**Background**
We make arc welding equipment and sell it through dealers to small metal shops. They ask for a six-axis arc welding robot arm on its own stand, for frames and boxes of up to about a metre. Dealers install it and repair it on site. We expect to sell 400 a year.

**Goals**
- Carry 6 kg at the tool face, with its centre of gravity 100 mm ahead of the face and 50 mm off its axis.
- Reach 1,430 mm from the base axis to the wrist centre.
- Repeat within ±0.1 mm.
- Swing at least ±150° about the base, at 220°/s or more; roll the torch at least ±180°, at 360°/s or more.
- Weld inside corners and between clamps without the torch cable catching.
- Let a dealer change a wrist motor, belt or lead with hand tools.

**Constraints**
- Torch: 350 A, air-cooled, 26 mm cable. Welding supply: one 18 mm cable.
- Our tool face: 55 h7 spigot, 45 H7 bore, six M4 on a 62 mm circle, one 4 mm pin.
- The arm carries a wire feeder (seat for 150 N) and a wire spool 270 mm across, 100 mm wide (seat for 200 N).
- The arm's foot takes four M16 on a 270 mm square, so that it also fits dealers' own stands.
- Stand within 1.2 m square; shoulder axis 0.9 to 1.2 m above the floor.
- Arm at most 200 kg; everything at most 450 kg.
- Single-phase 220 V, 3 kVA; 0 to 45 °C; spatter and grinding dust.
- ISO 10218-1: if control fails, hard stops halt the three large axes from full speed with full load.
- Works cost of arm and stand, without cabinet and welding gear: about €9,000.

## Design

**1. What each joint must carry**

J2's hard case is the arm stretched out level, with a full feeder seat and 6 kg at the tool. From estimated link masses, J2 holds 9.81 × (14×0.30 + 18×0.69 + 15×0.59 + 13×1.02 + 3×1.31 + 6×1.48) ≈ 505 N m.

| Axis | Needs | Drive gives, rated / peak | Motor speed at full joint speed |
|---|---|---|---|
| J1 swing | acceleration of about 54 kg m² (62 with a full feeder seat) | 490 / 1,225 N m | 259°/s × 97.6 / 6 = 4,210 rpm |
| J2 shoulder | 505 N m | 600 / 1,500 | 3,230 |
| J3 elbow | about 150 N m, forearm 30° down | 165 / 412 | 4,000 |
| J4 forearm roll | about 15 N m | 39 / 92 | 3,920 |
| J5 wrist bend | about 13 N m | 17 / 39 | 3,850 |
| J6 torch roll | 6 × 9.81 × 0.05 = 2.9 N m | 7.5 / 20 | 2,010 |

All motors are 220 V servos with brakes, good for 4,500 rpm.

**2. The torch cable goes through the arm**

A 26 mm cable bent to five diameters needs a 130 mm radius. Laid over the forearm, its loop would stand that far out among the clamps. So it runs inside: a 30 mm bore through elbow and forearm, about 37 mm between the wrist's ears, and 40 mm through the tool face. The price is that J4, J5 and J6 need motors beside the axis, with belts.

**3. Motors sit at their joints**

A parallel link could keep J3's drive on the turret. It would take 7.8 kg off the elbow and save J2 only 7.8 × 9.81 × 0.59 = 45 N m of its 600, for two more links and their bearings. A plain serial arm is cheaper. Links of 590 mm and √(165² + 670²) = 690 mm, with the shoulder 150 mm ahead of J1, give the 1,430 mm.

**4. A swing axis with an open middle**

A motor on the J1 axis would block the cables, and outside they would have to loop round 340° of swing. The motor therefore stands aside and drives a hollow 32.5:1 cycloidal reducer through 24 and 72 teeth. A fixed tube of 40 mm bore takes six leads and the welding cable; they fill 760/1,600, or 48%, of it, and only twist. The gears' 0.1 mm of play becomes 0.1/72/32.5 × 1,430 = 0.06 mm at full reach.

**5. Iron below, aluminium above**

Base and turret are iron: they lie near the J1 axis, where weight costs little. The links beyond J2 are A356, because J2 lifts them.

- The lower arm is a hollow beam, 102 × 56 mm at mid-length with 7 mm walls. Even all of J1's peak torque would stress it to only about 40 MPa.
- Nine M12 screws join it to J2's reducer. At 40 kN each, friction holds 9 × 40 × 0.15 × 40 mm = 2,160 N m against 1,500.
- The web under those screws is 25 mm thick, and the controller must keep J1 to 22 rad/s². At 17 mm the web would see an estimated 66 MPa of the 70 that the casting should bear for ten million cycles. That would leave 6% for flaws in the casting, and a crack there would drop the arm. Bending stress falls with the square of the thickness, so 25 mm brings it to 66 × (17/25)² = 31 MPa. That is a safety factor of 2.3, where about 2 is usual for castings whose break can hurt someone. The screws are 45 mm long, and the arm's skin and hub cover stand out far enough to clear their heads.

**6. Forearm roll round a cable**

J4 uses a 50:1 strain wave unit with a 55 mm bore, behind a 30:48 belt. Alone, its bearing would take all the forearm's tilt. A steel hollow shaft therefore runs back to a second bearing in the rear cover, 90 mm behind. The reducer then carries an estimated 100 N m of the 129 it allows.

**7. Two wrist drives in a slim fork**

Both 100 W motors lie in the forearm's hump, and belts run down the cheeks under covers.

- J5: 14:22 teeth and a flat 50:1 strain wave unit.
- J6: two belts, a mitre pair and a 17:63 spur pair, 28.2:1 in all. At peak the second belt pulls 20/3.71/0.0318 = 170 N of the 210 it bears, hence its 12 mm width.
- Shims set the mitre gears, and an eccentric sleeve the pinion, so that ordinary gears reach low play.

**8. Hard stops that give way**

J2 and J3 meet polyurethane buffers, 30 × 40 mm. J1 brings ½ × 54 × 4.52² = 550 J (630 J with a full feeder seat), over three times J2's energy, so there a lug strikes a 25 mm pin of S355 with a plastic sleeve on its head. The drive's peak puts 1,225/0.131 = 9.4 kN on it, and it stays straight. A crash bends it at about 22 kN, after which it is renewed.

**9. Live wire, spool and feeder**

The wire is live during welding. The feeder stands on insulators, and the wire enters its conduit through a plastic fitting. The spool hangs on the turret, where its 20 kg does not load J2.

**10. Leads that a dealer can unplug**

The harness runs outside the lower arm to a junction box on the elbow. The wrist leads plug in there, so that a J4 belt can go over them; the wrist motors plug in under the right cover. The plugs differ in size or coding.

**11. The stand**

A 216 mm square column on a 1,000 mm platform puts the shoulder at 640 + 405 = 1,045 mm. Under the deck, two tubes run along the column's side walls and three short ones cross them, to stiffen the plate there.

**Making, at 400 a year**

- Base, turret, links, hood, wrist and side covers: sand castings, since this volume does not repay dies. They ask for draft, mostly 1 to 3°, and about 3 mm of stock on cut faces.
- J2's motor and reducer seats: finished in one holding, because the motor's gear enters the reducer directly.
- Stand: sawn tube and laser-cut plate, welded; the top plate is ground and drilled afterwards.
- Brackets, plates and lids: laser-cut, bent where needed.
- Gears: tempered 42CrMo4, hobbed and nitrided, which avoids a distorting quench; seats ground last.
- Shafts, seats and spacers: turned, with bearing fits ground.
- Hub covers: moulded, because they follow the arm's curved skin.
- Bought: motors, reducers, bearings, belts, plain pulleys, mitre gears, seals, connectors and welding gear.

**Assembly and service**

1. Weld and anchor the stand.
2. On the bench, join centre gear, J1 reducer, turret and base; bolt them to the stand.
3. Add the connector box, J1 motor and hood, then J2's reducer, the lower arm and J2's motor.
4. Add the elbow with J3's reducer, then its motor.
5. Build the forearm and wrist on the bench, and set the gears' play.
6. Slide the forearm into the elbow; fit J4's belt, motor, support bearing and rear cover.
7. Close the lids; add clamps, feeder, spool and torch; record the zeros at the notches.

**Check against the brief**

- Payload 6 kg: the drives hold it on rated torque by estimated masses; J3 has the least margin, 150 of 165 N m, so elbow, forearm and wrist are still to be weighed. Fatigue of the lower arm's web is to be tested; at J3, where it is only 12 mm thick under the screws, its stress must first be worked out.
- Reach: met, 1,430 mm.
- Repeatability: to be tested.
- Swing: met, ±170° at 259°/s. Torch roll: met, ±220° at 427°/s.
- Torch cable: to be tested among clamps. It runs inside from feeder to torch, but is open between the fork's cheeks, where it bows as J5 bends. The liner starts 50 mm from J5, so without a bow the cable keeps its 130 mm radius only to 2 × atan(50/130) = 42° of J5's 130°. The bow's radius is to be calculated; if it is tighter, J5's limit or the cable must change. Harness, welding cable and wire conduit still loop outside the arm.
- Site repair: to be tested. Leads that twist in J1 and J4 are wearing parts.
- Tool face: nominal sizes met, but h7 and H7 aren't in the model yet and must be added. The fixed cable liner leaves only the outer 3 mm of the 45 mm bore free; if the buyer's tools reach deeper, which is still to be asked, it must be shortened.
- Foot pattern and spool size: met, four M16 on 270 mm and 270 × 100 mm; a dealer's own stand also needs an opening in its top for the welding cable, which dealers have yet to confirm.
- Feeder and spool seats: to be tested at 150 and 200 N.
- Stand: met, 1,000 mm square; shoulder at 1,045 mm.
- Mass: met by estimate, 165 kg for the arm and 375 kg in all.
- Supply: 220 V met; 3 kVA not shown yet, as it hangs on a cap in the controller that isn't in the model. The motors' ratings add up to 5.15 kW, and J1 alone would take 54 × 22 × 4.52 = 5.4 kW at the end of a full start. The controller must therefore cap what all six drives draw together at 1.6 kW. At a power factor of about 0.65, assumed for single-phase drives without correction, that is 1.6/0.65 = 2.5 kVA, which leaves 0.5 kVA for controller and brakes. This slows quick moves: J1 needs at least 550/1,600 = 0.34 s to reach full speed, where 22 rad/s² alone would take 4.52/22 = 0.21 s. Supply and cycle time are to be tested.
- 0 to 45 °C and dust: NBR seals and gaskets suit them; the motors' torque at 45 °C, two of them under closed covers, needs a sum; to be tested.
- Hard stops: to be tested; J1's pin is spent in a full-speed crash. If the drive still pushes, 630 J would bend it by 630/(22 − 9.4) = 50 mm; it stands only 57 mm clear, so the lug could pass. It needs a thicker pin with a stronger lug, or a limit switch that cuts the drive. J2's and J3's buffers are to be recalculated for the same case.
- €9,000: not costed; the parts must be priced before release. Sand castings, the tube stand, the serial layout and catalogue drives serve it.

design.py (build123d, millimetres) builds the pieces and their assembly, and ends with product, the parts list, where each made piece names the folder of its shop programs. Part 1 of 5:

FILE: design.py
"""Six-axis hollow-wrist arc welding robot, 1430 mm reach, 6 kg, on its pedestal and platform.

Each link is drawn in its own frame: x forward, y to the robot's left, z up, the origin on its axis.
"""

import math
from bisect import bisect
from functools import cache
from itertools import accumulate
from typing import NamedTuple

from build123d import *


# ---------------------------------------------------------------- axes
DECK_H, FOOT_H = 130, 640  # top of the platform, top of the pedestal
SHOULDER_X, SHOULDER_Z = 150, 405  # J2 from J1 and the foot
ARM_L = 590  # J2 to J3
ELBOW_Z = 165  # J3 to the J4 line
FOREARM_L = 670  # J3 to J5, along J4
FLANGE_X = 100  # J5 to the tool face
POSE = {"J1": -7, "J2": 7, "J3": 56, "J4": 0, "J5": 27, "J6": 0}  # from lower arm upright, forearm level
TRAVEL = {"J1": (-170, 170), "J2": (-65, 132), "J3": (-80, 80), "J4": (-150, 150), "J5": (-105, 130), "J6": (-220, 220)}
OVERTRAVEL = 1.5  # degrees from a software limit to its buffer

BASE = Pos(0, 0, FOOT_H) * Rot(0, 0, -90)
TURRET = BASE * Rot(0, 0, POSE["J1"])
ARM = TURRET * Pos(SHOULDER_X, 0, SHOULDER_Z) * Rot(0, POSE["J2"], 0)
ELBOW = ARM * Pos(0, 0, ARM_L) * Rot(0, POSE["J3"], 0)
BARREL = ELBOW * Pos(0, 0, ELBOW_Z)  # on the J4 line, fast to the elbow
FOREARM = BARREL * Rot(POSE["J4"], 0, 0)
WRIST = FOREARM * Pos(FOREARM_L, 0, 0) * Rot(0, POSE["J5"], 0)
FLANGE = WRIST * Rot(POSE["J6"], 0, 0)

# ---------------------------------------------------------------- shop sizes
STOCK = 3  # left on a casting's faces for machining
DRAFT = 1.5
LEAD = 0.6  # chamfer at the mouth of a seat
EDGE_BREAK = 0.3  # on cut edges that a hand meets
SEAT_GRIP, PILOT_PLAY = 0.01, 0.05  # a ball bearing in its seat; a motor's or reducer's pilot in its bore
PITCH = {3: 0.5, 4: 0.7, 5: 0.8, 6: 1, 8: 1.25, 10: 1.5, 12: 1.75, 16: 2, 32: 1.5}
CORE = {3: 2.5, 4: 3.3, 5: 4.2, 6: 5, 8: 6.8, 10: 8.5, 12: 10.2, 16: 14, 32: 30.5}  # tap drills
KEY = {8: (3, 1.8, 1.4), 10: (3, 1.8, 1.4), 14: (5, 3, 2.3), 19: (6, 3.5, 2.8), 22: (6, 3.5, 2.8)}  # DIN 6885 by shaft: width, depth in the shaft, depth in the hub; shafts of 8 take a key of 3, as small servo motors do
BACKLASH, FINE_BACKLASH, MITRE_BACKLASH = 0.05, 0.02, 0.01  # off each tooth: of J1's first stage, and of J6's spur and mitre gears as they are set
DOWEL_PLAY = 0.03  # on the side that is lifted off a dowel
NOTCH_W, NOTCH_DEPTH = 6, 2  # an axis is at zero when its two notches are in line
CLEAR = {3: 3.4, 4: 4.5, 5: 5.5, 6: 6.6, 8: 9, 10: 11, 12: 13.5, 16: 18}
HEAD = {3: 5.5, 4: 7, 5: 8.5, 6: 10, 8: 13, 10: 16, 12: 18, 16: 24}  # ISO 4762
UP = (Align.CENTER, Align.CENTER, Align.MIN)

SIDES = {"+X": Plane.YZ, "-X": Plane((0, 0, 0), (0, 1, 0), (-1, 0, 0)), "+Y": Plane((0, 0, 0), (1, 0, 0), (0, 1, 0)),
         "-Y": Plane.XZ, "+Z": Plane.XY, "-Z": Plane((0, 0, 0), (1, 0, 0), (0, 0, -1))}


def sign(side):
    return 1 if side[0] == "+" else -1


def spot(side, level, at=(0, 0)):
    """The point at that level along the side's axis; at gives its other two coordinates, in the order x, y, z."""
    point = list(at)
    point.insert("XYZ".index(side[1]), level)
    return Vector(*point)


def seat(side, level, at=(0, 0), turn=0):
    """A frame on that spot whose z looks out of the side."""
    return Pos(spot(side, level, at)) * SIDES[side].location * Rot(0, 0, turn)


def flat(side, at):
    """at, as the side's own plane sees it."""
    return tuple(SIDES[side].to_local_coords(spot(side, 0, at)))[:2]


def polar(r, angle, about=(0, 0)):
    return (about[0] + r * math.cos(math.radians(angle)), about[1] + r * math.sin(math.radians(angle)))


def ring(d, count, start=0, about=(0, 0)):
    return [polar(d / 2, start + 360 * k / count, about) for k in range(count)]


def turned(points, angle, about=(0, 0)):
    c, s = math.cos(math.radians(angle)), math.sin(math.radians(angle))
    return [(about[0] + u * c - v * s, about[1] + u * s + v * c) for u, v in points]


def corners(u0, v0, u1, v1):
    return [(u0, v0), (u1, v0), (u1, v1), (u0, v1)]


def rectangle(w, h):
    return corners(-w / 2, -h / 2, w / 2, h / 2)


def outline(points, r=0):
    """A face through (u, v) or (u, v, corner radius)."""
    face = Face(Wire.make_polygon([p[:2] for p in points]))
    for p in points:
        if radius := p[2] if len(p) > 2 else r:
            face = face.fillet_2d(radius, [min(face.vertices(), key=lambda v: math.dist((v.X, v.Y), p[:2]))])
    return face if face.normal_at().Z > 0 else -face


def hull(a, ra, b, rb):
    """The face that a belt round two circles encloses."""
    way, spread = math.degrees(math.atan2(b[1] - a[1], b[0] - a[0])), math.degrees(math.acos((ra - rb) / math.dist(a, b)))
    p, q = [polar(ra, way + t, a) for t in (spread, 180, -spread)], [polar(rb, way + t, b) for t in (-spread, 0, spread)]
    return Face(Wire([Edge.make_three_point_arc(*p), Edge.make_line(p[2], q[0]), Edge.make_three_point_arc(*q), Edge.make_line(q[2], p[0])]))


def drawn(face, side, level):
    """A face drawn in the side's two coordinates, stood at that level."""
    plane = SIDES[{"X": "+X", "Y": "-Y", "Z": "+Z"}[side[1]]]
    return face.moved(Pos(spot(side, level)) * plane.location)


def rod(side, start, end, d, at=(0, 0), d_end=None):
    """A cylinder or cone along the side's axis, from one level to another."""
    plane = Plane(seat(("+" if end > start else "-") + side[1], start, at))
    return Solid.make_cone(d / 2, d_end / 2, abs(end - start), plane) if d_end else Solid.make_cylinder(d / 2, abs(end - start), plane)


def slab(face, side, start, end):
    return Solid.extrude(drawn(face, side, start), spot(side, end - start))


def drafted(face, side, start, end, draft=DRAFT):
    """The face drawn out from start to end, growing smaller by the draft."""
    prism, neutral = slab(face, side, start, end), Plane(seat(("+" if end > start else "-") + side[1], start))
    return prism.draft([f for f in prism.faces() if abs(f.normal_at().dot(neutral.z_dir)) < 0.5], neutral, draft)


def lathe(profile, side="+Z", at=(0, 0)):
    """A solid of revolution about the side's axis, from (radius, level) or (radius, level, corner radius)."""
    face = outline(profile).moved(Plane.XZ.location)
    return Solid.revolve(face, 360, Axis.Z).moved(seat("+" + side[1], 0, at))


# ---------------------------------------------------------------- machined features
class Bore(NamedTuple):
    """A round face or recess, cut from top to floor. cored: what is open already. spigot: what stays standing. fit: an H7 seat or a close spigot, with a lead-in unless lead is off."""
    name: str
    side: str
    top: float
    floor: float
    d: float
    at: tuple = (0, 0)
    cored: float = 0
    fit: bool = False
    spigot: float = 0
    lead: bool = True

    def solids(self):
        if self.spigot:
            land = self.top - sign(self.side) * (LEAD if self.fit else 0)
            nose = [rod(self.side, land, self.top, self.spigot, self.at, self.spigot - 2 * LEAD)] if self.fit else []
            return [rod(self.side, self.floor, self.top, self.d, self.at).cut(rod(self.side, self.floor, land, self.spigot, self.at), *nose)]
        mouth = [rod(self.side, self.top, self.top - sign(self.side) * LEAD, self.d + 2 * LEAD, self.at, self.d)] if self.fit and self.lead else []
        return [rod(self.side, self.floor, self.top, self.d, self.at), *mouth]


class Groove(NamedTuple):
    """A ring-shaped recess between two diameters."""
    name: str
    side: str
    top: float
    floor: float
    inner: float
    outer: float
    at: tuple = (0, 0)

    def solids(self):
        return Bore(self.name, self.side, self.top, self.floor, self.outer, self.at, spigot=self.inner).solids()


class Rim(NamedTuple):
    """A ring-shaped face about z, on which a pad of that width stays standing on +x."""
    name: str
    side: str
    top: float
    floor: float
    inner: float
    outer: float
    pad: float

    def solids(self):
        return [Groove(*self[:-1]).solids()[0].cut(slab(outline(corners(0, -self.pad / 2, self.outer, self.pad / 2)), self.side, self.floor, self.top))]


class Pocket(NamedTuple):
    """A flat or pocket inside these corners, which are rounded by r."""
    name: str
    side: str
    top: float
    floor: float
    points: list
    r: float

    def solids(self):
        return [slab(outline(self.points, self.r), self.side, self.floor, self.top)]


class Slots(NamedTuple):
    """Round-ended slots about these points; reach: from the middle to an end's centre."""
    name: str
    side: str
    top: float
    floor: float
    points: list
    width: float
    reach: tuple

    @property
    def ends(self):
        return [[(u + way * self.reach[0], v + way * self.reach[1]) for way in (-1, 1)] for u, v in self.points]

    def solids(self):
        return [slab(hull(a, self.width / 2, b, self.width / 2), self.side, self.floor, self.top) for a, b in self.ends]


class Holes(NamedTuple):
    """Holes that start at top. kind: drill, ream or tap (depth is the thread's). sink: a counterbore's diameter, and the level where it starts."""
    name: str
    side: str
    top: float
    points: list
    d: float
    depth: float
    kind: str = "drill"
    sink: tuple = ()

    @property
    def drilled(self):
        return self.depth + (2.5 * PITCH[self.d] if self.kind == "tap" else 0)

    @property
    def threads(self):
        ends = lambda p: {"from": list(spot(self.side, self.top, p)), "to": list(spot(self.side, self.top - sign(self.side) * self.depth, p))}
        return [{"male": False, "d": self.d, "pitch": PITCH[self.d], **ends(p)} for p in self.points]

    def solids(self):
        down = lambda depth: self.top - sign(self.side) * depth
        steps = [(self.top, down(self.depth), self.d)]
        steps += [(down(self.depth), down(self.drilled), CORE[self.d])] if self.kind == "tap" else []
        steps += [(self.sink[1], self.top, self.sink[0])] if self.sink else []
        return [rod(self.side, a, b, d, p) for p in self.points for a, b, d in steps]

    def seats(self, rise=0):
        """Where the screws' heads bear, so far above the holes' mouths."""
        return [seat(self.side, self.top + sign(self.side) * rise, p) for p in self.points]


def notch(side, top, floor, rim, angle, about=(0, 0)):
    """A zero notch in a wall that lies so far from about, at that angle."""
    return Slots("zero notch", side, top, floor, [polar(rim - NOTCH_DEPTH + NOTCH_W / 2 + 1, angle, about)], NOTCH_W, polar(1, angle))


def dowel_slot(side, face, d, depth, points, angle, reach=1):
    """Takes a dowel across its width only, so that the pilot or the first dowel alone does the centring."""
    return Slots("dowel slot", side, face, face - sign(side) * depth, points, d + DOWEL_PLAY, polar(reach, angle))


def cut(*features):
    """Takes the features out of the part that is being built."""
    for feature in features:
        if not isinstance(feature, Holes):
            add(feature.solids(), mode=Mode.SUBTRACT)
    if holes := [s for f in features if isinstance(f, Holes) for s in f.solids()]:
        add(holes, mode=Mode.SUBTRACT)


# ---------------------------------------------------------------- turned, hobbed and bent pieces
class Turned(NamedTuple):
    """A round piece along z from start. outside and inside: (diameter, up to this z), step by step. Edges are chamfered by edge."""
    start: float
    outside: list
    inside: list = ()
    edge: float = 0.3

    @property
    def end(self):
        return self.outside[-1][1]

    def side(self, steps):
        return [(d / 2, z) for (d, high), low in zip(steps, [self.start, *(z for _, z in steps)]) for z in (low, high)]

    @property
    def profile(self):
        """(radius, z) once round the section."""
        sharp, points = self.side(self.outside) + self.side(self.inside or [(0, self.end)])[::-1], []
        for a, b, c in zip(sharp[-1:] + sharp[:-1], sharp, sharp[1:] + sharp[:1]):
            convex = (b[0] - a[0]) * (c[1] - b[1]) > (b[1] - a[1]) * (c[0] - b[0])
            size = min(self.edge, math.dist(a, b) / 4, math.dist(b, c) / 4) if convex and b[0] else 0
            points += [tuple(round(v + (w - v) * size / math.dist(b, p), 3) for v, w in zip(b, p)) for p in (a, c)] if size else [b]
        return points


def section(profile):
    """A sketch to revolve about z, from a Turned or from (radius, z) points."""
    return outline(profile.profile if isinstance(profile, Turned) else profile).moved(Plane.XZ.location)


def involute(module, teeth, backlash):
    """One flank of a 20 degree tooth, as (radius, degrees from its middle) from root to tip."""
    pitch, rad = module * teeth / 2, math.radians(20)
    base, roll = pitch * math.cos(rad), lambda a: math.tan(a) - a
    half = lambda r: math.degrees((math.pi * module / 2 - backlash) / 2 / pitch + roll(rad) - roll(math.acos(min(base / r, 1))))
    root, low = pitch - 1.25 * module, max(base, pitch - 1.05 * module)
    return [(root, half(root)), *((r, half(r)) for r in (low, (low + pitch + module) / 2, pitch + module))]


def hob(module, teeth, start, end, backlash):
    """Cuts the teeth of the part that is being built; one stays on +x."""
    root, low, mid, tip = involute(module, teeth, backlash)
    step, over, edges = 360 / teeth, tip[0] + module, []
    for k in range(teeth):
        left, right = [polar(r, k * step + a) for r, a in (root, low, mid, tip)], [polar(r, (k + 1) * step - a) for r, a in (root, low, mid, tip)]
        edges += [*Wire.make_polygon([polar(tip[0], k * step - tip[1]), polar(over, k * step), left[3]], close=False).edges(), Edge.make_three_point_arc(*left[:0:-1]),
                  *Wire.make_polygon([left[1], left[0], right[0], right[1]], close=False).edges(), Edge.make_three_point_arc(*right[1:])]
    add(slab(Face(Wire.make_circle(over + 1), [Wire(edges)]), "+Z", start - 1, end + 1), mode=Mode.SUBTRACT)


def keyway(shaft, start, end):
    """The groove in a hub, on +x."""
    width, _, depth = KEY[shaft]
    return slab(outline(corners(0, -width / 2, shaft / 2 + depth, width / 2)), "+Z", start, end)


def keyseat(shaft, middle, length):
    width, depth, _ = KEY[shaft]
    return Slots("keyseat", "+X", shaft / 2, shaft / 2 - depth, [(0, middle)], width, (0, (length - width) / 2))


class Plate(NamedTuple):
    """A laser-cut plate on z = 0. holes and slots are cut with it, drilled ones come later.
    leg: where the plan begins and ends, on x = 0, it is bent up to that height, with the inside radius r."""
    t: float
    plan: list
    holes: list = ()
    drilled: list = ()
    leg: float = 0
    r: float = 0


def plate(p):
    with BuildPart() as part:
        extrude(outline(p.plan), p.t)
        if p.leg:
            side = [(-1, 0), (p.r + p.t, 0, p.r + p.t), (p.r + p.t, p.leg), (p.r, p.leg), (p.r, p.t, p.r), (-1, p.t)]
            add(slab(outline(side), "+Y", p.plan[0][1], p.plan[-1][1]))
        cut(*p.holes, *p.drilled)
    return part.part


# ---------------------------------------------------------------- lofted bodies
def oval(x, y0, y1, z0, z1, n, slope):
    """The outline across X at x: y0 to y1 wide on the parting z = 0, z0 to z1 high. n: 2 an ellipse, 6 nearly square. Both halves lean in by slope."""
    y, half, edges = (y0 + y1) / 2, (y1 - y0) / 2, []
    for high in (z1, z0):
        lean = min(slope * abs(high), 0.6 * half)
        turns = [k * math.pi / 200 for k in range(201)]
        rise = [abs(math.sin(t)) ** (2 / n) if 0 < k < 200 else 0 for k, t in enumerate(turns)]
        fine = [Vector(x, y + (half - lean * r) * math.copysign(abs(math.cos(t)) ** (2 / n), math.cos(t)), high * r) for t, r in zip(turns, rise)]
        run = [0, *accumulate((b - a).length for a, b in zip(fine, fine[1:]))]
        spots = [(bisect(run, s := run[-1] * k / 12) - 1, s) for k in range(1, 12)]
        points = [fine[0], *(fine[i] + (fine[i + 1] - fine[i]) * ((s - run[i]) / (run[i + 1] - run[i])) for i, s in spots), fine[-1]]
        ways = [Vector(0, -lean, way * high).normalized() * (run[-1] / 12) for way in (1, -1)]
        edges.append(Edge.make_spline(points, ways, parameters=list(range(13)), scale=False))
    return Wire(edges)


def barrel_end(row, depth, about):
    """Rows that close an end as a barrel about y or z."""
    x, y0, y1, z0, z1, n = row
    y, rows = (y0 + y1) / 2, []
    for f in (0.12, 0.2, 0.3, 0.4, 0.5, 0.6, 0.7, 0.8, 0.87, 0.93, 0.97, 0.99, 1):
        fy, fz = (1, f) if about == "y" else (f, 1 - (1 - f) ** 4 * 1.3)
        rows.append((x + depth * (1 - math.sqrt(1 - f * f)), y + (y0 - y) * fy, y + (y1 - y) * fy, z0 * fz, z1 * fz, n))
    return rows


def even(rows):
    """Rows at even steps, on curves that pass through the given ones and never overshoot them."""
    steps = [math.hypot(b[0] - a[0], max(abs(v - u) for u, v in zip(a[1:5], b[1:5]))) for a, b in zip(rows, rows[1:])]
    rates = [[(v - u) / h for u, v in zip(a, b)] for a, b, h in zip(rows, rows[1:], steps)]
    slopes = [rates[0], *([2 * p * q / (p + q) if p * q > 0 else 0 for p, q in zip(a, b)] for a, b in zip(rates, rates[1:])), rates[-1]]
    out, count = [], min(max(round(sum(steps) / 15), 10), 40)
    for i in range(count):
        s, k = i * sum(steps) / (count - 1), 0
        while k < len(steps) - 1 and s > steps[k]:
            s, k = s - steps[k], k + 1
        t, h = s / steps[k], steps[k]
        out.append([(1 + 2 * t) * (1 - t) ** 2 * a + t * (1 - t) ** 2 * h * p + t * t * (3 - 2 * t) * b + t * t * (t - 1) * h * q
                    for a, b, p, q in zip(rows[k], rows[k + 1], slopes[k], slopes[k + 1])])
    return out


def body(rows, at, start=None, end=None):
    """A smooth solid along at's X through rows (x, y0, y1, z0, z1, n), drafted from z = 0. start, end: (radius, axis) of a barrel that closes it."""
    rows = (barrel_end(rows[0], *start) if start else rows[:1]) + rows[1:-1] + (barrel_end(rows[-1], -end[0], end[1])[::-1] if end else rows[-1:])
    rows = even(rows)
    near = [(rows[max(k - 1, 0)], rows[min(k + 1, len(rows) - 1)]) for k in range(len(rows))]
    steep = [min(math.hypot(1, max(abs(b[1] - a[1]), abs(b[2] - a[2])) / (b[0] - a[0])), 4) for a, b in near]
    return Solid.make_loft([at * oval(*r, math.tan(math.radians(DRAFT)) * s) for r, s in zip(rows, steep)])


def both_ways(face, side, low, high, draft=DRAFT):
    """The face drawn out to both sides of the parting at level 0."""
    return drafted(face, side, 0, low, draft).fuse(drafted(face, side, 0, high, draft))


def drawable(solid, pull, *bounds):
    """The solid, trimmed to these bounds on the parting, so that its flat ends draw both ways."""
    return solid.intersect(both_ways(outline(corners(*bounds)), pull, -180, 180, 1.1))


UPWARD = Plane((0, 0, 0), (0, 0, 1), (0, 1, 0))  # rows of z, then x from and to, then y from and to
BOWED = Plane((0, 0, 0), (0, 0, 1), (-1, 0, 0))  # rows of z, then y from and to, then -x from and to
FORWARD = Plane((0, 0, 0), (1, 0, 0), (0, -1, 0))  # rows of x, then z from and to, then -y from and to


class Motor(NamedTuple):
    """An AC servo motor's catalogue sizes."""
    square: float
    pilot: float
    pilot_h: float
    circle: float
    screw: int
    flange: float
    shaft: float
    shaft_l: float
    length: float
    body: float
    rotor: float
    plug: float  # how far its sockets stand out; 0: it has flying leads
    watts: int
    torque: float
    grams: int
    key: tuple  # its middle from the flange, and its length


MOTOR_130 = Motor(130, 110, 5, 145, 8, 12, 22, 36, 190, 114, 66, 24, 2000, 6.4, 8200, (-23.5, 20))  # J1, J2
MOTOR_80 = Motor(80, 70, 3, 90, 6, 8, 19, 35, 135, 78, 42, 14, 750, 2.4, 3100, (-22.5, 20))  # J3
MOTOR_60 = Motor(60, 50, 3, 70, 5, 7, 14, 25, 108, 58, 30, 12, 200, 0.64, 1350, (-14.5, 18))  # J4
MOTOR_40 = Motor(40, 30, 2.5, 46, 4, 5, 8, 25, 97, 39, 19, 0, 100, 0.32, 650, (-16.5, 14))  # J5, J6


class Cycloid(NamedTuple):
    """A cycloidal reducer. Levels count from the case flange's seat toward the carrier's face."""
    flange_d: float
    flange_t: float
    circle: float
    count: int
    screw: int
    spigot: float
    spigot_l: float
    nose_d: float
    carrier_d: float
    length: float
    carrier_circle: float
    carrier_angles: tuple
    carrier_screw: int
    dowel_angle: float
    ratio: float
    grams: int


THREE_THREES = tuple(a + b for a in (90, 210, 330) for b in (-32, 0, 32))
RV_50C = Cycloid(222, 24, 204, 8, 10, 176, 14, 184, 130, 56, 104, THREE_THREES, 10, 270, 32.54, 14600)
RV_60N = Cycloid(183, 22, 168, 16, 8, 150, 34, 150, 105, 38, 80, THREE_THREES, 12, 270, 121, 8900)
RV_20E = Cycloid(145, 20, 134, 16, 6, 123, 28, 121, 84, 34, 60, (30, 90, 150, 210, 270, 330), 10, 180, 81, 4700)
PILOT = 4  # how far a carrier enters its link
DOWEL_D, DOWEL_L, DOWEL_OUT = 8, 16, 5.5  # the dowel that clocks a carrier in its link
# The controller's limits stop the arm. The hard stops behind them halt it from full speed, stretched out with its payload, in 12 degrees at most:
#   J1, 553 J: the mild steel pin bends at 1120 N m, which is 22 kN, 240 MPa in the turret's lug and 80 round its seat; it is then renewed. The drive's peak torque leaves it straight.
#   J2, 150 J: a buffer gives 24 at 16 kN, 55 MPa in the arm's lug and 110 in the turret's. J3, 106 J: it gives 21 at 13 kN, 125 MPa at most in the lugs.
PIN_D, PIN_HEAD_D, SLEEVE_BUFFER = 25, 20, (28, 15)  # J1's stop pin, and the diameter and length of the polyurethane sleeve on its head
BUFFER_D, BUFFER_L, BUFFER_STUD = 30, 40, (8, 10)  # the polyurethane buffers of J2 and J3
BUFFER_RISE = 16  # their middles, from the hub's face
MOTOR_CORD, MOTOR_GROOVE = 1.5, (2.1, 1.15)  # the O-ring round a motor's pilot; width and depth of its seat


def motor_seat(name, side, face, m, at=(0, 0), through=None):
    """The O-ring's seat in a motor face, and the pilot's bore under it. through: the level at which that bore opens into a coaxial reducer's room, from which it is finished."""
    step, floor = face - sign(side) * MOTOR_GROOVE[1], through or face - sign(side) * (m.pilot_h + 0.5)
    return [Bore(f"{name} O-ring seat", side, face, step, m.pilot + 2 * MOTOR_GROOVE[0], at), Bore(f"{name} seat", side, step, floor, m.pilot, at, fit=True)]


def carrier_dowel(rv, about=(0, 0), way=1):
    return [polar(rv.carrier_circle / 2, way * rv.dowel_angle, about)]


def grease_port(name, side, top, at, depth):
    """A way into a reducer's grease room, tapped M8 for a nipple or its plug."""
    return [Holes(name, side, top, [at], CORE[8], depth), Holes(name, side, top, [at], 8, 15, "tap")]


# ---------------------------------------------------------------- base
FOOT_W, FOOT_R, FOOT_T, FOOT_PITCH = 324, 36, 22, 270
DRUM_R, DRUM_H, DRUM_WALL = 155, 149, 8
RIB_GAP, RIB_H = 34, 136
BASE_BACK, BOSS_W, BOSS_H = -182, 216, 130  # the face that carries the connector box
J1_CASE_Z = 120  # the reducer's seat under the turret
J1_CARRIER_Z = J1_CASE_Z - RV_50C.length
BASE_DECK_Z = 48  # underside of the deck that carries the reducer
J1_STOP_R, J1_BUFFER_Z = 131, 118
PIN_BOSS_R, PIN_BOSS_Z, PIN_FOOT_Z = 30, (28, 76), 38  # the stop pin stands free above its boss, which lies far under all that turns
ZERO_PAD_W, ZERO_PAD_Z = 40, DRUM_H + 2  # stands up into the seam, at the front
TUBE_D, TUBE_BORE, TUBE_FLANGE_D, TUBE_FLANGE_T = 45, 40, 60, 4
COMB_X = -161  # the wall behind the connector box, which carries the cables' comb and the earth screw
FOOT_POINTS = corners(-FOOT_PITCH / 2, -FOOT_PITCH / 2, FOOT_PITCH / 2, FOOT_PITCH / 2)
FOOT_DOWEL_R, FOOT_DOWEL_ANGLE, FOOT_DOWEL = 166, 55, (10, 28, 10)  # diameter, length, and how far it stands out
FOOT_DOWELS = ring(2 * FOOT_DOWEL_R, 2, FOOT_DOWEL_ANGLE)
BOX_POINTS = [(y, z) for y in (-96, 96) for z in (24, 64, 104)]
PIN_BOSS = hull((-J1_STOP_R, 0), PIN_BOSS_R, (-150, 0), PIN_BOSS_R + 2)

FOOT_HOLES = Holes("foot holes", "+Z", FOOT_T + 3, FOOT_POINTS, CLEAR[16], FOOT_T + 3 + STOCK, sink=(32, FOOT_T + 9))
J1_CARRIER_HOLES = Holes("carrier screws", "-Z", BASE_DECK_Z, [polar(RV_50C.carrier_circle / 2, -a) for a in RV_50C.carrier_angles], CLEAR[10], 24)
J1_BUFFER_HOLE = Holes("stop pin seat", "+Z", PIN_BOSS_Z[1], [(-J1_STOP_R, 0)], PIN_D, PIN_BOSS_Z[1] - PIN_FOOT_Z, "ream")
STOP_PIN = Turned(PIN_FOOT_Z, [(PIN_D + 0.04, J1_BUFFER_Z), (PIN_HEAD_D, J1_BUFFER_Z + SLEEVE_BUFFER[1])], edge=1)
COMB_HOLES = Holes("comb threads", "-X", COMB_X, [(y, 58) for y in (-52, 52)], 5, 11, "tap")
EARTH_THREAD = Holes("earth thread", "-X", COMB_X, [(-48, 86)], 5, 11, "tap")
BOX_HOLES = Holes("box threads", "-X", BASE_BACK, BOX_POINTS, 4, 10, "tap")
DRAIN_HOLES = Holes("drain holes", "+Z", 62, ring(236, 4, 45), 7, 16)
BASE_CUTS = [
    Pocket("foot", "-Z", -2 * STOCK, 0, corners(-212, -185, 185, 185), 41),
    Pocket("relief in the foot", "-Z", 0, 5, corners(120, -50, 190, 50), 10),
    Bore("deck, from below", "-Z", BASE_DECK_Z - STOCK - 1, BASE_DECK_Z, 160),
    J1_CARRIER_HOLES,
    Holes("dowel hole", "-Z", 0, FOOT_DOWELS[:1], FOOT_DOWEL[0] + DOWEL_PLAY, FOOT_DOWEL[2] + 2, "ream"),
    dowel_slot("-Z", 0, FOOT_DOWEL[0], FOOT_DOWEL[2] + 2, FOOT_DOWELS[1:], FOOT_DOWEL_ANGLE),
    Bore("top", "+Z", ZERO_PAD_Z + STOCK, ZERO_PAD_Z, 2 * DRUM_R + 10, cored=280),
    Rim("rim", "+Z", ZERO_PAD_Z, DRUM_H, 2 * (DRUM_R - DRUM_WALL) - 8, 2 * DRUM_R + 8, ZERO_PAD_W),
    notch("+Z", ZERO_PAD_Z, DRUM_H - 8, DRUM_R, 0),
    Bore("deck", "+Z", J1_CARRIER_Z + PILOT + STOCK, J1_CARRIER_Z + PILOT, 176),
    Bore("carrier seat", "+Z", J1_CARRIER_Z + PILOT, J1_CARRIER_Z, RV_50C.carrier_d, fit=True),
    Bore("tube seat", "+Z", J1_CARRIER_Z, J1_CARRIER_Z - TUBE_FLANGE_T, TUBE_FLANGE_D, fit=True),
    Bore("cable way", "+Z", J1_CARRIER_Z - TUBE_FLANGE_T, BASE_DECK_Z - 1, TUBE_BORE + 2),
    dowel_slot("+Z", J1_CARRIER_Z, DOWEL_D, DOWEL_OUT + 1, carrier_dowel(RV_50C, way=-1), RV_50C.dowel_angle),
    J1_BUFFER_HOLE, FOOT_HOLES,
    Pocket("box face", "-X", BASE_BACK - 8, BASE_BACK, corners(-135, -25, 135, 155), 41),
    Pocket("comb seat", "-X", COMB_X - 4, COMB_X, corners(-68, 11, 68, 98), 10),
    BOX_HOLES, COMB_HOLES, EARTH_THREAD,
]


@cache
def base_skin():
    """The drum on its foot, open at the top."""
    deck = J1_CARRIER_Z + PILOT + STOCK
    with BuildPart() as base:
        add(drafted(outline(corners(-FOOT_W / 2, -FOOT_W / 2, FOOT_W / 2, FOOT_W / 2), FOOT_R), "+Z", -STOCK, FOOT_T, 3))
        add(rod("+Z", 10, ZERO_PAD_Z + STOCK, 2 * DRUM_R + 5.5, d_end=2 * DRUM_R))
        add(drafted(outline(corners(BASE_BACK - 5.5, -BOSS_W / 2 - 2, -90, BOSS_W / 2 + 2), 8), "+Z", -STOCK, BOSS_H, 1.2))
        add([rod("+Z", FOOT_T - 2, FOOT_T + 6, 42, p, 39) for p in FOOT_POINTS])
        ribs = [((135, 187, 9), 18), ((135, 172, 7.8), 55), ((135, 160, 6.2), RIB_H - 25), ((135, 150, 5.4), RIB_H)]  # reach, half width; height
        for corner, way in ((45, 1), (45, -1), (315, 1), (315, -1), (135, -1), (225, 1)):
            add(Solid.make_loft([drawn(outline(turned(corners(u0, way * RIB_GAP - w, u1, way * RIB_GAP + w), corner), w - 1), "+Z", z).outer_wire()
                                 for (u0, u1, w), z in ribs]))
        well = lathe([(0, deck), (82, deck), (92, deck - 11, 4), (DRUM_R - DRUM_WALL - 2, deck - 11, 6), (DRUM_R - DRUM_WALL, DRUM_H + 10), (0, DRUM_H + 10)])
        add(well.cut(drafted(PIN_BOSS, "+Z", 55, PIN_BOSS_Z[1], 3)), mode=Mode.SUBTRACT)
    return base.part


@cache
def base_room():
    """The space under the deck and its window to the connector box."""
    with BuildPart() as room:
        add(lathe([(0, -STOCK - 2), (146, -STOCK - 2), (144, BASE_DECK_Z + 1, 8), (80, BASE_DECK_Z + 1, 4), (70, BASE_DECK_Z - STOCK), (0, BASE_DECK_Z - STOCK)]))
        add(slab(outline(corners(-70, 10, 70, BASE_DECK_Z - 3), 10), "+X", BASE_BACK - 12, -110))
        add(drafted(PIN_BOSS, "+Z", 55, PIN_BOSS_Z[0], 6), mode=Mode.SUBTRACT)
        add(slab(outline(corners(-84, 10, 84, BOSS_H - 12), 10), "+X", BASE_BACK - 12, -163))
    return room.part


def make_base():
    with BuildPart() as base:
        add(base_skin())
        add(base_room(), mode=Mode.SUBTRACT)
        cut(*BASE_CUTS, DRAIN_HOLES)
    return base.part


def make_base_stop_pin():
    return round_piece(STOP_PIN)


# ---------------------------------------------------------------- turret
DISC_Z, PLATEAU_Z, PLATEAU_FRONT = DRUM_H + 3.5, 195, 19
J1_MOTOR_ANGLE = 135
J1_MODULE, J1_PINION_TEETH, J1_GEAR_TEETH = 2, 24, 72
J1_MOTOR_AT = polar(J1_MODULE * (J1_PINION_TEETH + J1_GEAR_TEETH) / 2, J1_MOTOR_ANGLE)
J1_BEARING_Z, J1_SEAL_Z, BEARING_6812 = 172, 182, (60, 78, 10)
J1_LUG_W, J1_LUG_R, J1_LUG_Z = 14, 140, J1_BUFFER_Z + 3  # the stop lug under the disc: its width, reach and underside
SKIRT_Z = 137
SHOULDER = (SHOULDER_X, SHOULDER_Z)
J2_CASE_Y, J2_MOTOR_Y, J2_BOSS_D = -58, 28, 188
J2_CARRIER_Y = J2_CASE_Y - RV_60N.length
J2_HUB_Y = J2_CARRIER_Y + PILOT
J2_STOP_R, J2_FLANKS = 112, (-2, 34)  # the arm's stop lug, and its x from and to
SPOOL_PAD_Y = 172
STAY_X, WELD_CABLE_Z = -28, 61  # where the welding cable leaves the turret on its right; its height over the plateau
UPRIGHT = [(170, 30, 149, -74, 108, 2.2), (200, 36, 152, -66, 106, 2.3), (250, 40, 176, -57, 98, 2.8), (300, 44, 214, -54, 74, 3.2),
           (350, 49, 240, -54, 45, 3.8), (398, 53, 247, -54, 36, 4.2), (SHOULDER_Z + 97, 53, 247, -54, 36, 4.2)]
UPRIGHT_ROOM = [(204, 52, 138, -50, 86, 2.3), (250, 50, 164, -47, 86, 2.8), (290, 53, 192, -45, 68, 3), (314, 70, 180, -36, 46, 3)]

J1_CASE_HOLES = Holes("reducer threads", "-Z", J1_CASE_Z, ring(RV_50C.circle, RV_50C.count, 22.5), 10, 19, "tap")
J1_MOTOR_HOLES = Holes("J1 motor threads", "+Z", PLATEAU_Z, ring(MOTOR_130.circle, 4, J1_MOTOR_ANGLE + 45, J1_MOTOR_AT), 8, 15, "tap")
HOOD_HOLES = Holes("hood threads", "+Z", PLATEAU_Z, [(-94, -18), (8, -104), (9, 38)], 5, 7.5, "tap")
STAY_HOLES = Holes("cable bracket threads", "+Z", PLATEAU_Z, [(STAY_X + way * 14, -114) for way in (-1, 1)], 6, 13, "tap")
J2_CASE_HOLES = Holes("J2 reducer threads", "-Y", J2_CASE_Y, ring(RV_60N.circle, RV_60N.count, 11.25, SHOULDER), 8, 16, "tap")
J2_MOTOR_HOLES = Holes("J2 motor threads", "+Y", J2_MOTOR_Y, ring(MOTOR_130.circle, 4, 45, SHOULDER), 8, 16, "tap")
SPOOL_HOLES = Holes("spool bracket threads", "+Y", SPOOL_PAD_Y, [(x, 178) for x in (-92, -68, -44)], 8, 15, "tap")
TOOLING_HOLES = Holes("transport lock holes", "+Z", 182, [polar(147, a) for a in (-45, -125, -175)], 7, 32)
J1_INLET = Holes("J1 grease inlet", "+Z", PLATEAU_Z, [(0, 106)], 8, 17, "tap")
J1_OUTLET, J2_INLET = grease_port("J1 grease outlet", "-X", -153, (-32, 162), 47), grease_port("J2 grease inlet", "+Z", SHOULDER_Z + 97, (SHOULDER_X, 0), 34)
J1_BEARING_SEAT = Bore("bearing seat", "-Z", J1_BEARING_Z, J1_SEAL_Z + 1, BEARING_6812[1], fit=True)  # the bearing comes pressed on the centre gear, and its outer ring floats here
J1_MOTOR_SEAT = motor_seat("J1 motor", "+Z", PLATEAU_Z, MOTOR_130, J1_MOTOR_AT)
J2_SEAT = Bore("J2 reducer seat", "-Y", J2_CASE_Y, J2_CASE_Y + RV_60N.spigot_l + 2, RV_60N.spigot, SHOULDER, cored=140, fit=True)
J2_MOTOR_SEAT = motor_seat("J2 motor", "+Y", J2_MOTOR_Y, MOTOR_130, SHOULDER, through=10)
TURRET_CUTS = [
    Bore("reducer face", "-Z", J1_CASE_Z - STOCK, J1_CASE_Z, 240, cored=166),
    Bore("reducer seat", "-Z", J1_CASE_Z, J1_CASE_Z + 16, RV_50C.spigot, cored=166, fit=True),
    Bore("bearing boss", "-Z", J1_BEARING_Z - STOCK, J1_BEARING_Z, 104),
    J1_BEARING_SEAT,
    Bore("seal seat", "-Z", J1_SEAL_Z + 1, J1_SEAL_Z + 8, 58, fit=True),
    Bore("tube way", "-Z", J1_SEAL_Z + 8, PLATEAU_Z + 8, TUBE_D + 3),
    notch("-Z", DISC_Z, DISC_Z + 10, DRUM_R, 0),
    J1_CASE_HOLES,
    Pocket("plateau", "+Z", PLATEAU_Z + 8, PLATEAU_Z, corners(-190, -175, PLATEAU_FRONT, 200), 26),
    *J1_MOTOR_SEAT,
    Bore("pinion way", "+Z", PLATEAU_Z - 5.5, 176, 56, J1_MOTOR_AT),
    J1_MOTOR_HOLES, HOOD_HOLES, STAY_HOLES, J1_INLET,
    Bore("J2 reducer face", "-Y", J2_CASE_Y - STOCK, J2_CASE_Y, J2_BOSS_D + 4, SHOULDER, cored=140),
    notch("-Y", J2_CASE_Y, J2_CASE_Y + 10, J2_BOSS_D / 2 - 1, 90, (SHOULDER_X + sum(J2_FLANKS) / 2, SHOULDER_Z)),
    J2_SEAT, J2_CASE_HOLES,
    Bore("J2 motor face", "+Y", J2_MOTOR_Y + 38, J2_MOTOR_Y, 172, SHOULDER),
    *J2_MOTOR_SEAT, J2_MOTOR_HOLES,
    Pocket("spool bracket pad", "+Y", SPOOL_PAD_Y + STOCK + 3, SPOOL_PAD_Y, corners(-140, 145, 0, 215), 26),
    SPOOL_HOLES,
]


def lug(about, angle, way, r, flank, thick, hub_y, web):
    """The stop lug that a buffer on that flank meets, when the arm's lug stands at that angle from upright. It rises from a web between two levels of y."""
    face = flank + way * (BUFFER_L + (hub_y + BUFFER_RISE) * math.tan(math.radians(DRAFT)))
    place = lambda *points: turned([(face + way * u, r + v) for u, v in points], -angle, about)
    middle, root = place((thick / 2 - 2, -1), (thick / 2, -35))
    return [both_ways(outline(place((0, -22), (0, 15), (14, 15), (thick - 8, 6), (thick, -22)), 4), "+Y", hub_y + 2, web[1]), both_ways(hull(middle, 13, root, 26), "+Y", *web)]


@cache
def turret_skin():
    top = PLATEAU_Z + STOCK
    with BuildPart() as turret:
        disc = lathe([(0, J1_CASE_Z - STOCK), (114, J1_CASE_Z - STOCK), (115, SKIRT_Z - 1, 3), (138, SKIRT_Z, 4), (139, DISC_Z - 0.5, 3),
                      (DRUM_R, DISC_Z, 2), (DRUM_R, 177, 6), (141, 181, 6), (129, top + 6), (0, top + 6)])
        add(drawable(disc, "+Y", -170, 100, 170, top + 2.5))
        add(body(UPRIGHT, UPWARD, end=(97, "z")))
        add(slab(outline(corners(110, -J1_LUG_W / 2, J1_LUG_R, J1_LUG_W / 2), 3), "+Z", J1_LUG_Z, DISC_Z + 1))
        add(rod("+Y", -12, J2_CASE_Y - STOCK, J2_BOSS_D + 3, SHOULDER, J2_BOSS_D))
        shelf = [(-160, 0, 0), (-158, 76, 14), (-108, SPOOL_PAD_Y + STOCK, 8), (-28, SPOOL_PAD_Y + STOCK, 8), (22, 72, 14), (24, 0, 0)]  # under the J1 motor
        add(slab(outline(shelf), "+Z", 150, 210).intersect(drafted(outline(corners(-200, 160, 60, top + 3)), "+Y", 0, 180, 1.1)))
        for limit, way, flank in zip(TRAVEL["J2"], (-1, 1), J2_FLANKS):
            for solid in lug(SHOULDER, limit + way * OVERTRAVEL, way, J2_STOP_R, flank, 40, J2_HUB_Y, (J2_CASE_Y + 8, 6)):
                add(drawable(solid, "+Y", PLATEAU_FRONT + 0.5, PLATEAU_Z, 2 * SHOULDER_X, SHOULDER_Z + J2_STOP_R))  # clear of the cutter that faces the plateau
        add(Solid.make_loft([drawn(outline(corners(110, -w, x, w), w - 1), "+Z", z).outer_wire() for x, w, z in ((153.5, 11, 172), (163, 10, 212), (166, 8, 250))]))  # front rib
    return turret.part


@cache
def turret_rooms():
    """The J1 gear chamber, the J2 reducer's cavity and the hollow of the upright."""
    chamber = lathe([(0, 147), (106, 147, 8), (106, 181, 8), (0, 181)], at=polar(20, J1_MOTOR_ANGLE)).cut(rod("+Z", J1_BEARING_Z - STOCK, 190, 94, d_end=100))
    bosses = [slab(hull((0, 0), 14, p, 10), "+Z", J1_BEARING_Z + 0.5, 190) for p in J1_MOTOR_HOLES.points[1:3]]  # keep two of the motor's threads blind
    return (chamber.cut(*bosses).fuse(lathe([(0, 72), (84, 75), (84, 150), (0, 150)])),
            lathe([(0, -95), (69.5, -95), (71, J2_CASE_Y - STOCK), (71, -21), (65, -15), (65, 12, 8), (0, 12)], "+Y", SHOULDER),
            body(UPRIGHT_ROOM, UPWARD).fuse(slab(outline(corners(-26, 216, 26, 288), 16), "+X", 5, 80)))


def make_turret():
    with BuildPart() as turret:
        add(turret_skin())
        add(turret_rooms(), mode=Mode.SUBTRACT)
        cut(*TURRET_CUTS, TOOLING_HOLES, *J1_OUTLET, *J2_INLET)
    return turret.part


# ---------------------------------------------------------------- lower arm
J3_CASE_Y, J3_MOTOR_Y = -42, 24
J3_STOP_R, J3_FLANKS = 100, (-12, 12)
J3_CARRIER_Y = J3_CASE_Y - RV_20E.length
J3_HUB_Y = J3_CARRIER_Y + PILOT
J2_WEB, J3_WEB, J2_RING_WEB, J3_RING_WEB, J2_RING_T, J3_RING_T = 24, 16, 25, 12, 3.04, 4.76  # steel rings spread the load of the carrier screws' heads
J2_SCREW_L = 45  # J2's carrier screws have low heads, which fit under the hub cover
LUG_W, J2_LUG_H, J3_LUG_H = 28, 30, 26  # the stop lugs, along the arm and over the hubs' faces
WELLS = [(J2_CARRIER_Y - J2_WEB - STOCK, (0, 0), 60), (J3_CARRIER_Y - J3_WEB - STOCK, (0, ARM_L), 47)]  # floor, middle and radius of the hubs' screw wells
ARM_TOP = (0, ARM_L)
CLAMP_Y, CLAMP_Z = -177, (200, 370)
EYE_Y, EYE_Z = -92, ARM_L + 77
ARM_ROWS = [(-88, -136, -90, -88, 88, 3.6), (6, -137, -90, -88, 88, 3.6), (60, -149, -91, -81, 81, 3.6), (130, -166, -102, -65, 65, 3.4), (200, -173, -116, -55, 55, 3.2),
            (310, -175, -119, -51, 51, 3.2), (390, -166, -109, -51, 51, 3.2), (470, -138, -88, -56, 56, 3.3), (530, -117, -72, -66, 66, 3.6),
            (ARM_L - 6, -111, -70, -73, 73, 3.6), (ARM_L + 73, -110, -70, -73, 73, 3.6)]
ARM_ROOM = [(48, -138, -129, -32, 32, 3), (95, -149, -106, -54, 54, 3.2), (130, -159, -109, -57, 57, 3.2), (200, -166, -123, -48, 48, 3), (310, -168, -126, -44, 44, 3),
            (390, -159, -116, -44, 44, 3), (470, -130, -96, -47, 47, 3), (515, -113, -88, -44, 44, 3), (556, -106, -96, -26, 26, 3)]

J2_RING_SEAT = Groove("J2 bolt ring seat", "-Y", WELLS[0][0], J2_CARRIER_Y - J2_RING_WEB, 54, 106)
J3_RING_SEAT = Groove("J3 bolt ring seat", "-Y", WELLS[1][0], J3_CARRIER_Y - J3_RING_WEB, 41, 82, ARM_TOP)
J2_CARRIER_HOLES = Holes("J2 carrier screws", "-Y", J2_RING_SEAT.floor, [polar(RV_60N.carrier_circle / 2, a) for a in RV_60N.carrier_angles], CLEAR[12], J2_RING_WEB + 1)
J3_CARRIER_HOLES = Holes("J3 carrier screws", "-Y", J3_RING_SEAT.floor, [polar(RV_20E.carrier_circle / 2, a, ARM_TOP) for a in RV_20E.carrier_angles], CLEAR[10], J3_RING_WEB + 1)
HUB_COVER_HOLES = [Holes("hub cover threads", "-Y", floor, ring(28, 3, 0, at), 4, 11, "tap") for floor, at, _ in WELLS]
ARM_LUGS = [(J2_HUB_Y, J2_LUG_H, J2_STOP_R, J2_FLANKS), (J3_HUB_Y, J3_LUG_H, ARM_L - J3_STOP_R, J3_FLANKS)]
BUFFER_HOLES = [Holes("buffer thread", "+X", x1, [(y + BUFFER_RISE, z)], BUFFER_STUD[0], x1 - x0, "tap") for y, _, z, (x0, x1) in ARM_LUGS]
CLAMP_HOLES = Holes("clamp threads", "-Y", CLAMP_Y, [(0, z) for z in CLAMP_Z], 6, 15, "tap")
EYE_HOLE = Holes("eye bolt thread", "+Z", EYE_Z, [(0, EYE_Y)], 10, 20, "tap")
J2_GREASE_HOLES = grease_port("J2 grease outlet", "-Y", WELLS[0][0], (0, 0), J2_WEB + STOCK + 1)
J3_GREASE_HOLE = Holes("J3 grease outlet", "+Y", J3_CARRIER_Y, [ARM_TOP], 8, J3_WEB + STOCK + 3, "tap")
ARM_CUTS = [
    Bore("J2 hub", "+Y", J2_HUB_Y + STOCK + 1, J2_HUB_Y, 180),
    Bore("J2 carrier seat", "+Y", J2_HUB_Y, J2_CARRIER_Y, RV_60N.carrier_d, fit=True),
    Bore("J3 hub", "+Y", J3_HUB_Y + 2 * STOCK, J3_HUB_Y, 160, ARM_TOP),
    Bore("J3 carrier seat", "+Y", J3_HUB_Y, J3_CARRIER_Y, RV_20E.carrier_d, ARM_TOP, fit=True),
    *(dowel_slot("+Y", y, DOWEL_D, DOWEL_OUT + 1, carrier_dowel(rv, at), rv.dowel_angle) for y, rv, at in ((J2_CARRIER_Y, RV_60N, (0, 0)), (J3_CARRIER_Y, RV_20E, ARM_TOP))),
    *(Slots("zero notch", "+Y", y + h + 1, y + h - NOTCH_DEPTH, [(sum(flanks) / 2, z)], NOTCH_W, (0, LUG_W / 2 + 2)) for y, h, z, flanks in ARM_LUGS),
    *J2_GREASE_HOLES, J3_GREASE_HOLE,
    *(Bore("clamp pad", "-Y", CLAMP_Y - STOCK, CLAMP_Y, 70, p) for p in CLAMP_HOLES.points),
    Pocket("eye bolt seat", "+Y", EYE_Y + 18, EYE_Y - 18, corners(-32, EYE_Z, 32, EYE_Z + 22), 10),
    J2_RING_SEAT, J3_RING_SEAT, J2_CARRIER_HOLES, J3_CARRIER_HOLES, *HUB_COVER_HOLES, CLAMP_HOLES, EYE_HOLE,
]


@cache
def arm_beam():
    return body(ARM_ROWS, BOWED, start=(88, "y"), end=(73, "y"))

@cache
def arm_skin():
    with BuildPart() as arm:
        add(arm_beam())
        for (y, h, z, flanks), at, d in zip(ARM_LUGS, ((0, 0), ARM_TOP), (168, 138)):  # the hubs and their stop lugs
            add(drawable(rod("+Y", y - 16, y + 6, d, at), "+X", -200, -100, y + STOCK + 1, 700))
            w = LUG_W / 2
            add(both_ways(outline([(y - 20, z - w - 6, 0), (y - 2, z - w, 0), (y + h, z - w, 5), (y + h, z + w, 5), (y - 2, z + w, 0), (y - 20, z + w + 6, 0)]), "+X", *flanks, 1.1))
        for z in CLAMP_Z:
            pad = Solid.make_loft([drawn(hull((-w, z), r, (w, z), r), "+Y", y).outer_wire() for w, r, y in ((18, 16, -158), (17, 11, CLAMP_Y - 4))])
            add(drawable(pad, "+X", CLAMP_Y - STOCK, 0, 0, 700))
        add(drawable(rod("+Z", EYE_Z - 16, EYE_Z + 4, 34, EYE_HOLE.points[0], 28), "+X", -200, 0, 0, EYE_Z + STOCK))
    return arm.part


@cache
def arm_room():
    """The hollow beam, open into the screw wells of both hubs."""
    with BuildPart() as room:
        add(body(ARM_ROOM, BOWED))
        add([rod("+Y", y, y - 80, 22, (sum(flanks) / 2, z)) for y, _, z, flanks in ARM_LUGS], mode=Mode.SUBTRACT)  # posts tie both walls under the lugs
        add([rod("+Y", CLAMP_Y + 2, CLAMP_Y + 22, 24, p, 17) for p in CLAMP_HOLES.points], mode=Mode.SUBTRACT)
        for floor, at, r in WELLS:
            add(lathe([(0, floor), (r, floor, 5), (r + 2, floor - 63), (0, floor - 65)], "+Y", at))
    return room.part


def make_lower_arm():
    with BuildPart() as arm:
        add(arm_skin())
        add(arm_room(), mode=Mode.SUBTRACT)
        cut(*ARM_CUTS, *BUFFER_HOLES)
    return arm.part


HUB_COVER_T, HUB_COVER_RISE, HUB_COVER_SEAT, HUB_COVER_GAP = 2.5, 2, 2.5, 0.7


def hub_cover(k):
    """Follows the arm's skin over a screw well, and stands on three bosses."""
    (floor, at, r), holes = WELLS[k], HUB_COVER_HOLES[k]
    outside, inside = (arm_beam().moved(Pos(0, y - HUB_COVER_RISE, 0)) for y in (0, HUB_COVER_T))
    with BuildPart() as cover:
        add([rod("+Y", floor, floor - 50, 2 * (r - HUB_COVER_GAP), at).cut(inside), *(rod("+Y", floor, floor - 50, 12, p, 14) for p in holes.points)])
        add(outside, mode=Mode.INTERSECT)
        add([rod("+Y", floor - HUB_COVER_SEAT, floor - 50, 8, p, 10) for p in holes.points], mode=Mode.SUBTRACT)
        cut(holes._replace(top=floor - HUB_COVER_SEAT, d=CLEAR[4], depth=HUB_COVER_SEAT, kind="drill"))
    return cover.part


def make_shoulder_hub_cover():
    return hub_cover(0)


def make_elbow_hub_cover():
    return hub_cover(1)


# ---------------------------------------------------------------- elbow housing
J4_LINE = (0, ELBOW_Z)
BARREL_R, BARREL_BACK, BARREL_FRONT = 76, 105, 210
J4_PLATE_X = BARREL_BACK + 5  # the step on which the motor plate slides
BULKHEAD_X, J4_SEAT_X, J4_CASE_D, J4_CASE_CIRCLE = 132, 144, 113, 100  # a large-hollow strain wave unit of size 32
J4_OUTPUT_X, J4_OUTPUT_D, J4_OUTPUT_CIRCLE, J4_SPIGOT = 212, 134, 124, 100  # the flange between that unit and the forearm
J3_BOSS_D = 149
POD_ANGLE, J4_CENTRES = -14, 99  # a belt of 395 on 30 and 48 teeth
pod = lambda *points: turned(points, POD_ANGLE, J4_LINE)
J4_MOTOR_AT, = pod((J4_CENTRES, 0))
J4_PLATE_POINTS = corners(J4_CENTRES - 20, -39, J4_CENTRES + 14, 39)
J4_JACK_R = 145  # the flat that the tension screw pushes on
JUNCTION_Y, JUNCTION_FLOOR = -142, -58
JUNCTION = corners(116, ELBOW_Z - 66, 204, ELBOW_Z + 28)  # x and z of the side box, at its lid
JUNCTION_PLATE_Y = -104  # the bosses that carry the wrist leads' sockets
CLIP_Z = ELBOW_Z + 38  # the pad for the welding cable's clip, on top of the side box
REAR_PILOT = 131  # centres the rear cover, which carries J4's support bearing
ZERO_RIB_W, ZERO_RIB_R = 16, 85  # barrel and forearm each have a rib on top, for J4's zero notches
POD_BOSSES = [(146, 149), (190, 139)]  # x and y of two bosses on the pod's flank
FEEDER_Z = 82
NECK = [(-77, -77, 77, -31, 39, 5), (6, -77, 77, -31, 39, 5), (60, -54, 78, -35, 39, 4.5), (110, -6, 84, -42, 40, 4), (160, 48, 122, -48, 46, 3.5), (203, 94, 134, -44, 44, 3)]
NECK_ROOM = [(72, -24, 62, -22, 26, 3), (110, 4, 74, -34, 32, 3.5), (150, 46, 84, -36, 34, 3)]
POD_ROOM = [(120, 68, 34, 130, 31), (130, 68, 34, 131, 32), (144, 60, 50, 134, 37), (174, 60, 50, 132, 35), (198, 62, 45, 114, 27)]  # x; inner corner; outer corner

J3_CASE_HOLES = Holes("J3 reducer threads", "-Y", J3_CASE_Y, ring(RV_20E.circle, RV_20E.count, 11.25), 6, 13, "tap")
J3_MOTOR_HOLES = Holes("J3 motor threads", "+Y", J3_MOTOR_Y, ring(MOTOR_80.circle, 4, 45), 6, 13.5, "tap")
LID_HOLES = Holes("lid threads", "-Y", JUNCTION_Y, corners(123, ELBOW_Z - 59, 197, ELBOW_Z + 21), 4, 11, "tap")
J4_CASE_HOLES = Holes("J4 reducer screws", "-X", BULKHEAD_X, ring(J4_CASE_CIRCLE, 8, 22.5, J4_LINE), CLEAR[5], 13)
REAR_HOLES = Holes("rear cover threads", "-X", BARREL_BACK, [polar(70, a, J4_LINE) for a in (66, 122, 178, 234, 290)], 4, 12, "tap")
J4_PLATE_HOLES = Holes("motor plate threads", "-X", J4_PLATE_X, pod(*J4_PLATE_POINTS), 5, 13, "tap")
FEEDER_HOLES = Holes("feeder threads", "+Z", FEEDER_Z, corners(-52, -20, -4, 12), 6, 13, "tap")
J3_INLET = Holes("J3 grease inlet", "+Y", J3_MOTOR_Y, [(0, -47.5)], 8, 22, "tap")
OUTLET_X, GLAND_Z = 117, -31
OUTLET = Bore("cable outlet", "-X", OUTLET_X, 126, 28, (-112, ELBOW_Z + GLAND_Z))
J3_SEAT = Bore("J3 reducer seat", "-Y", J3_CASE_Y, J3_CASE_Y + RV_20E.spigot_l + 2, RV_20E.spigot, cored=114, fit=True)
J3_MOTOR_FACE = Bore("J3 motor face", "+Y", J3_MOTOR_Y + 13, J3_MOTOR_Y, 112)
J3_MOTOR_SEAT = motor_seat("J3 motor", "+Y", J3_MOTOR_Y, MOTOR_80, through=3)
J4_SEAT = Bore("J4 reducer seat", "+X", J4_SEAT_X + 16, J4_SEAT_X, J4_CASE_D, J4_LINE, cored=68, fit=True)
REAR_SEAT = Bore("rear cover seat", "-X", BARREL_BACK, BARREL_BACK + 3, REAR_PILOT, J4_LINE, cored=120, fit=True, lead=False)  # the neck stands in a chamfer mill's way
JUNCTION_PLATE_HOLES = Holes("junction plate threads", "-Y", JUNCTION_PLATE_Y, [(x, ELBOW_Z - 11) for x in (139, 181)], 4, 10, "tap")
CLIP_HOLE = Holes("cable clip thread", "+Z", CLIP_Z, [(135, -111)], 5, 9.5, "tap")
POD_HOLES = [Holes("accessory thread", "+Y", y, [(x, ELBOW_Z - 23)], 5, 8, "tap") for x, y in POD_BOSSES]
ELBOW_CUTS = [
    Bore("J3 reducer face", "-Y", J3_CASE_Y - STOCK, J3_CASE_Y, J3_BOSS_D + 7, cored=114),
    notch("-Y", J3_CASE_Y, J3_CASE_Y + 10, J3_BOSS_D / 2, 270),
    J3_SEAT,
    Pocket("lid face", "-Y", JUNCTION_Y - STOCK, JUNCTION_Y, corners(95, ELBOW_Z - 89, 225, ELBOW_Z + 51), 26),
    *(Bore("junction plate seat", "-Y", JUNCTION_PLATE_Y - STOCK, JUNCTION_PLATE_Y, 17, p) for p in JUNCTION_PLATE_HOLES.points),
    J3_CASE_HOLES, LID_HOLES, JUNCTION_PLATE_HOLES,
    J3_MOTOR_FACE,
    *(Bore("boss face", "+Y", f.top + 2 * STOCK, f.top, 24, f.points[0]) for f in POD_HOLES),
    *J3_MOTOR_SEAT, J3_MOTOR_HOLES, J3_INLET, *POD_HOLES,
    Bore("barrel face", "+X", BARREL_FRONT + 2 * STOCK, BARREL_FRONT, 176, J4_LINE, cored=124),
    notch("+X", BARREL_FRONT, BARREL_FRONT - 12, ZERO_RIB_R, 90, J4_LINE),
    Bore("output flange room", "+X", BARREL_FRONT, 192, J4_OUTPUT_D + 2, J4_LINE, cored=124),
    Bore("seat face", "+X", J4_SEAT_X + 20, J4_SEAT_X + 16, J4_CASE_D + 10, J4_LINE, cored=104),
    J4_SEAT,
    Bore("input way", "+X", J4_SEAT_X, BULKHEAD_X - STOCK - 1, 78, J4_LINE, cored=68),
    Bore("rear face", "-X", BARREL_BACK - STOCK - 2, BARREL_BACK, 160, J4_LINE, cored=120),
    REAR_SEAT,
    Pocket("motor plate step", "-X", BARREL_BACK - STOCK - 2, J4_PLATE_X, pod(*corners(46, -56, 165, 56)), 10),
    Pocket("tension screw seat", "-X", J4_PLATE_X, 131, pod(*corners(J4_JACK_R, -24, J4_JACK_R + 26, 24)), 10),
    Bore("bulkhead", "-X", BULKHEAD_X - STOCK, BULKHEAD_X, J4_CASE_CIRCLE + 14, J4_LINE, cored=68),
    Bore("grommet seat", "-X", BARREL_BACK, OUTLET_X, 38, OUTLET.at),
    OUTLET, J4_CASE_HOLES, REAR_HOLES, J4_PLATE_HOLES,
    Pocket("feeder seat", "+Z", FEEDER_Z + STOCK + 1, FEEDER_Z, corners(-90, -55, 28, 50), 26),
    Pocket("cable clip seat", "+Z", CLIP_Z + STOCK + 1, CLIP_Z, corners(110, -140, 160, -100), 10),
    FEEDER_HOLES, CLIP_HOLE,
]
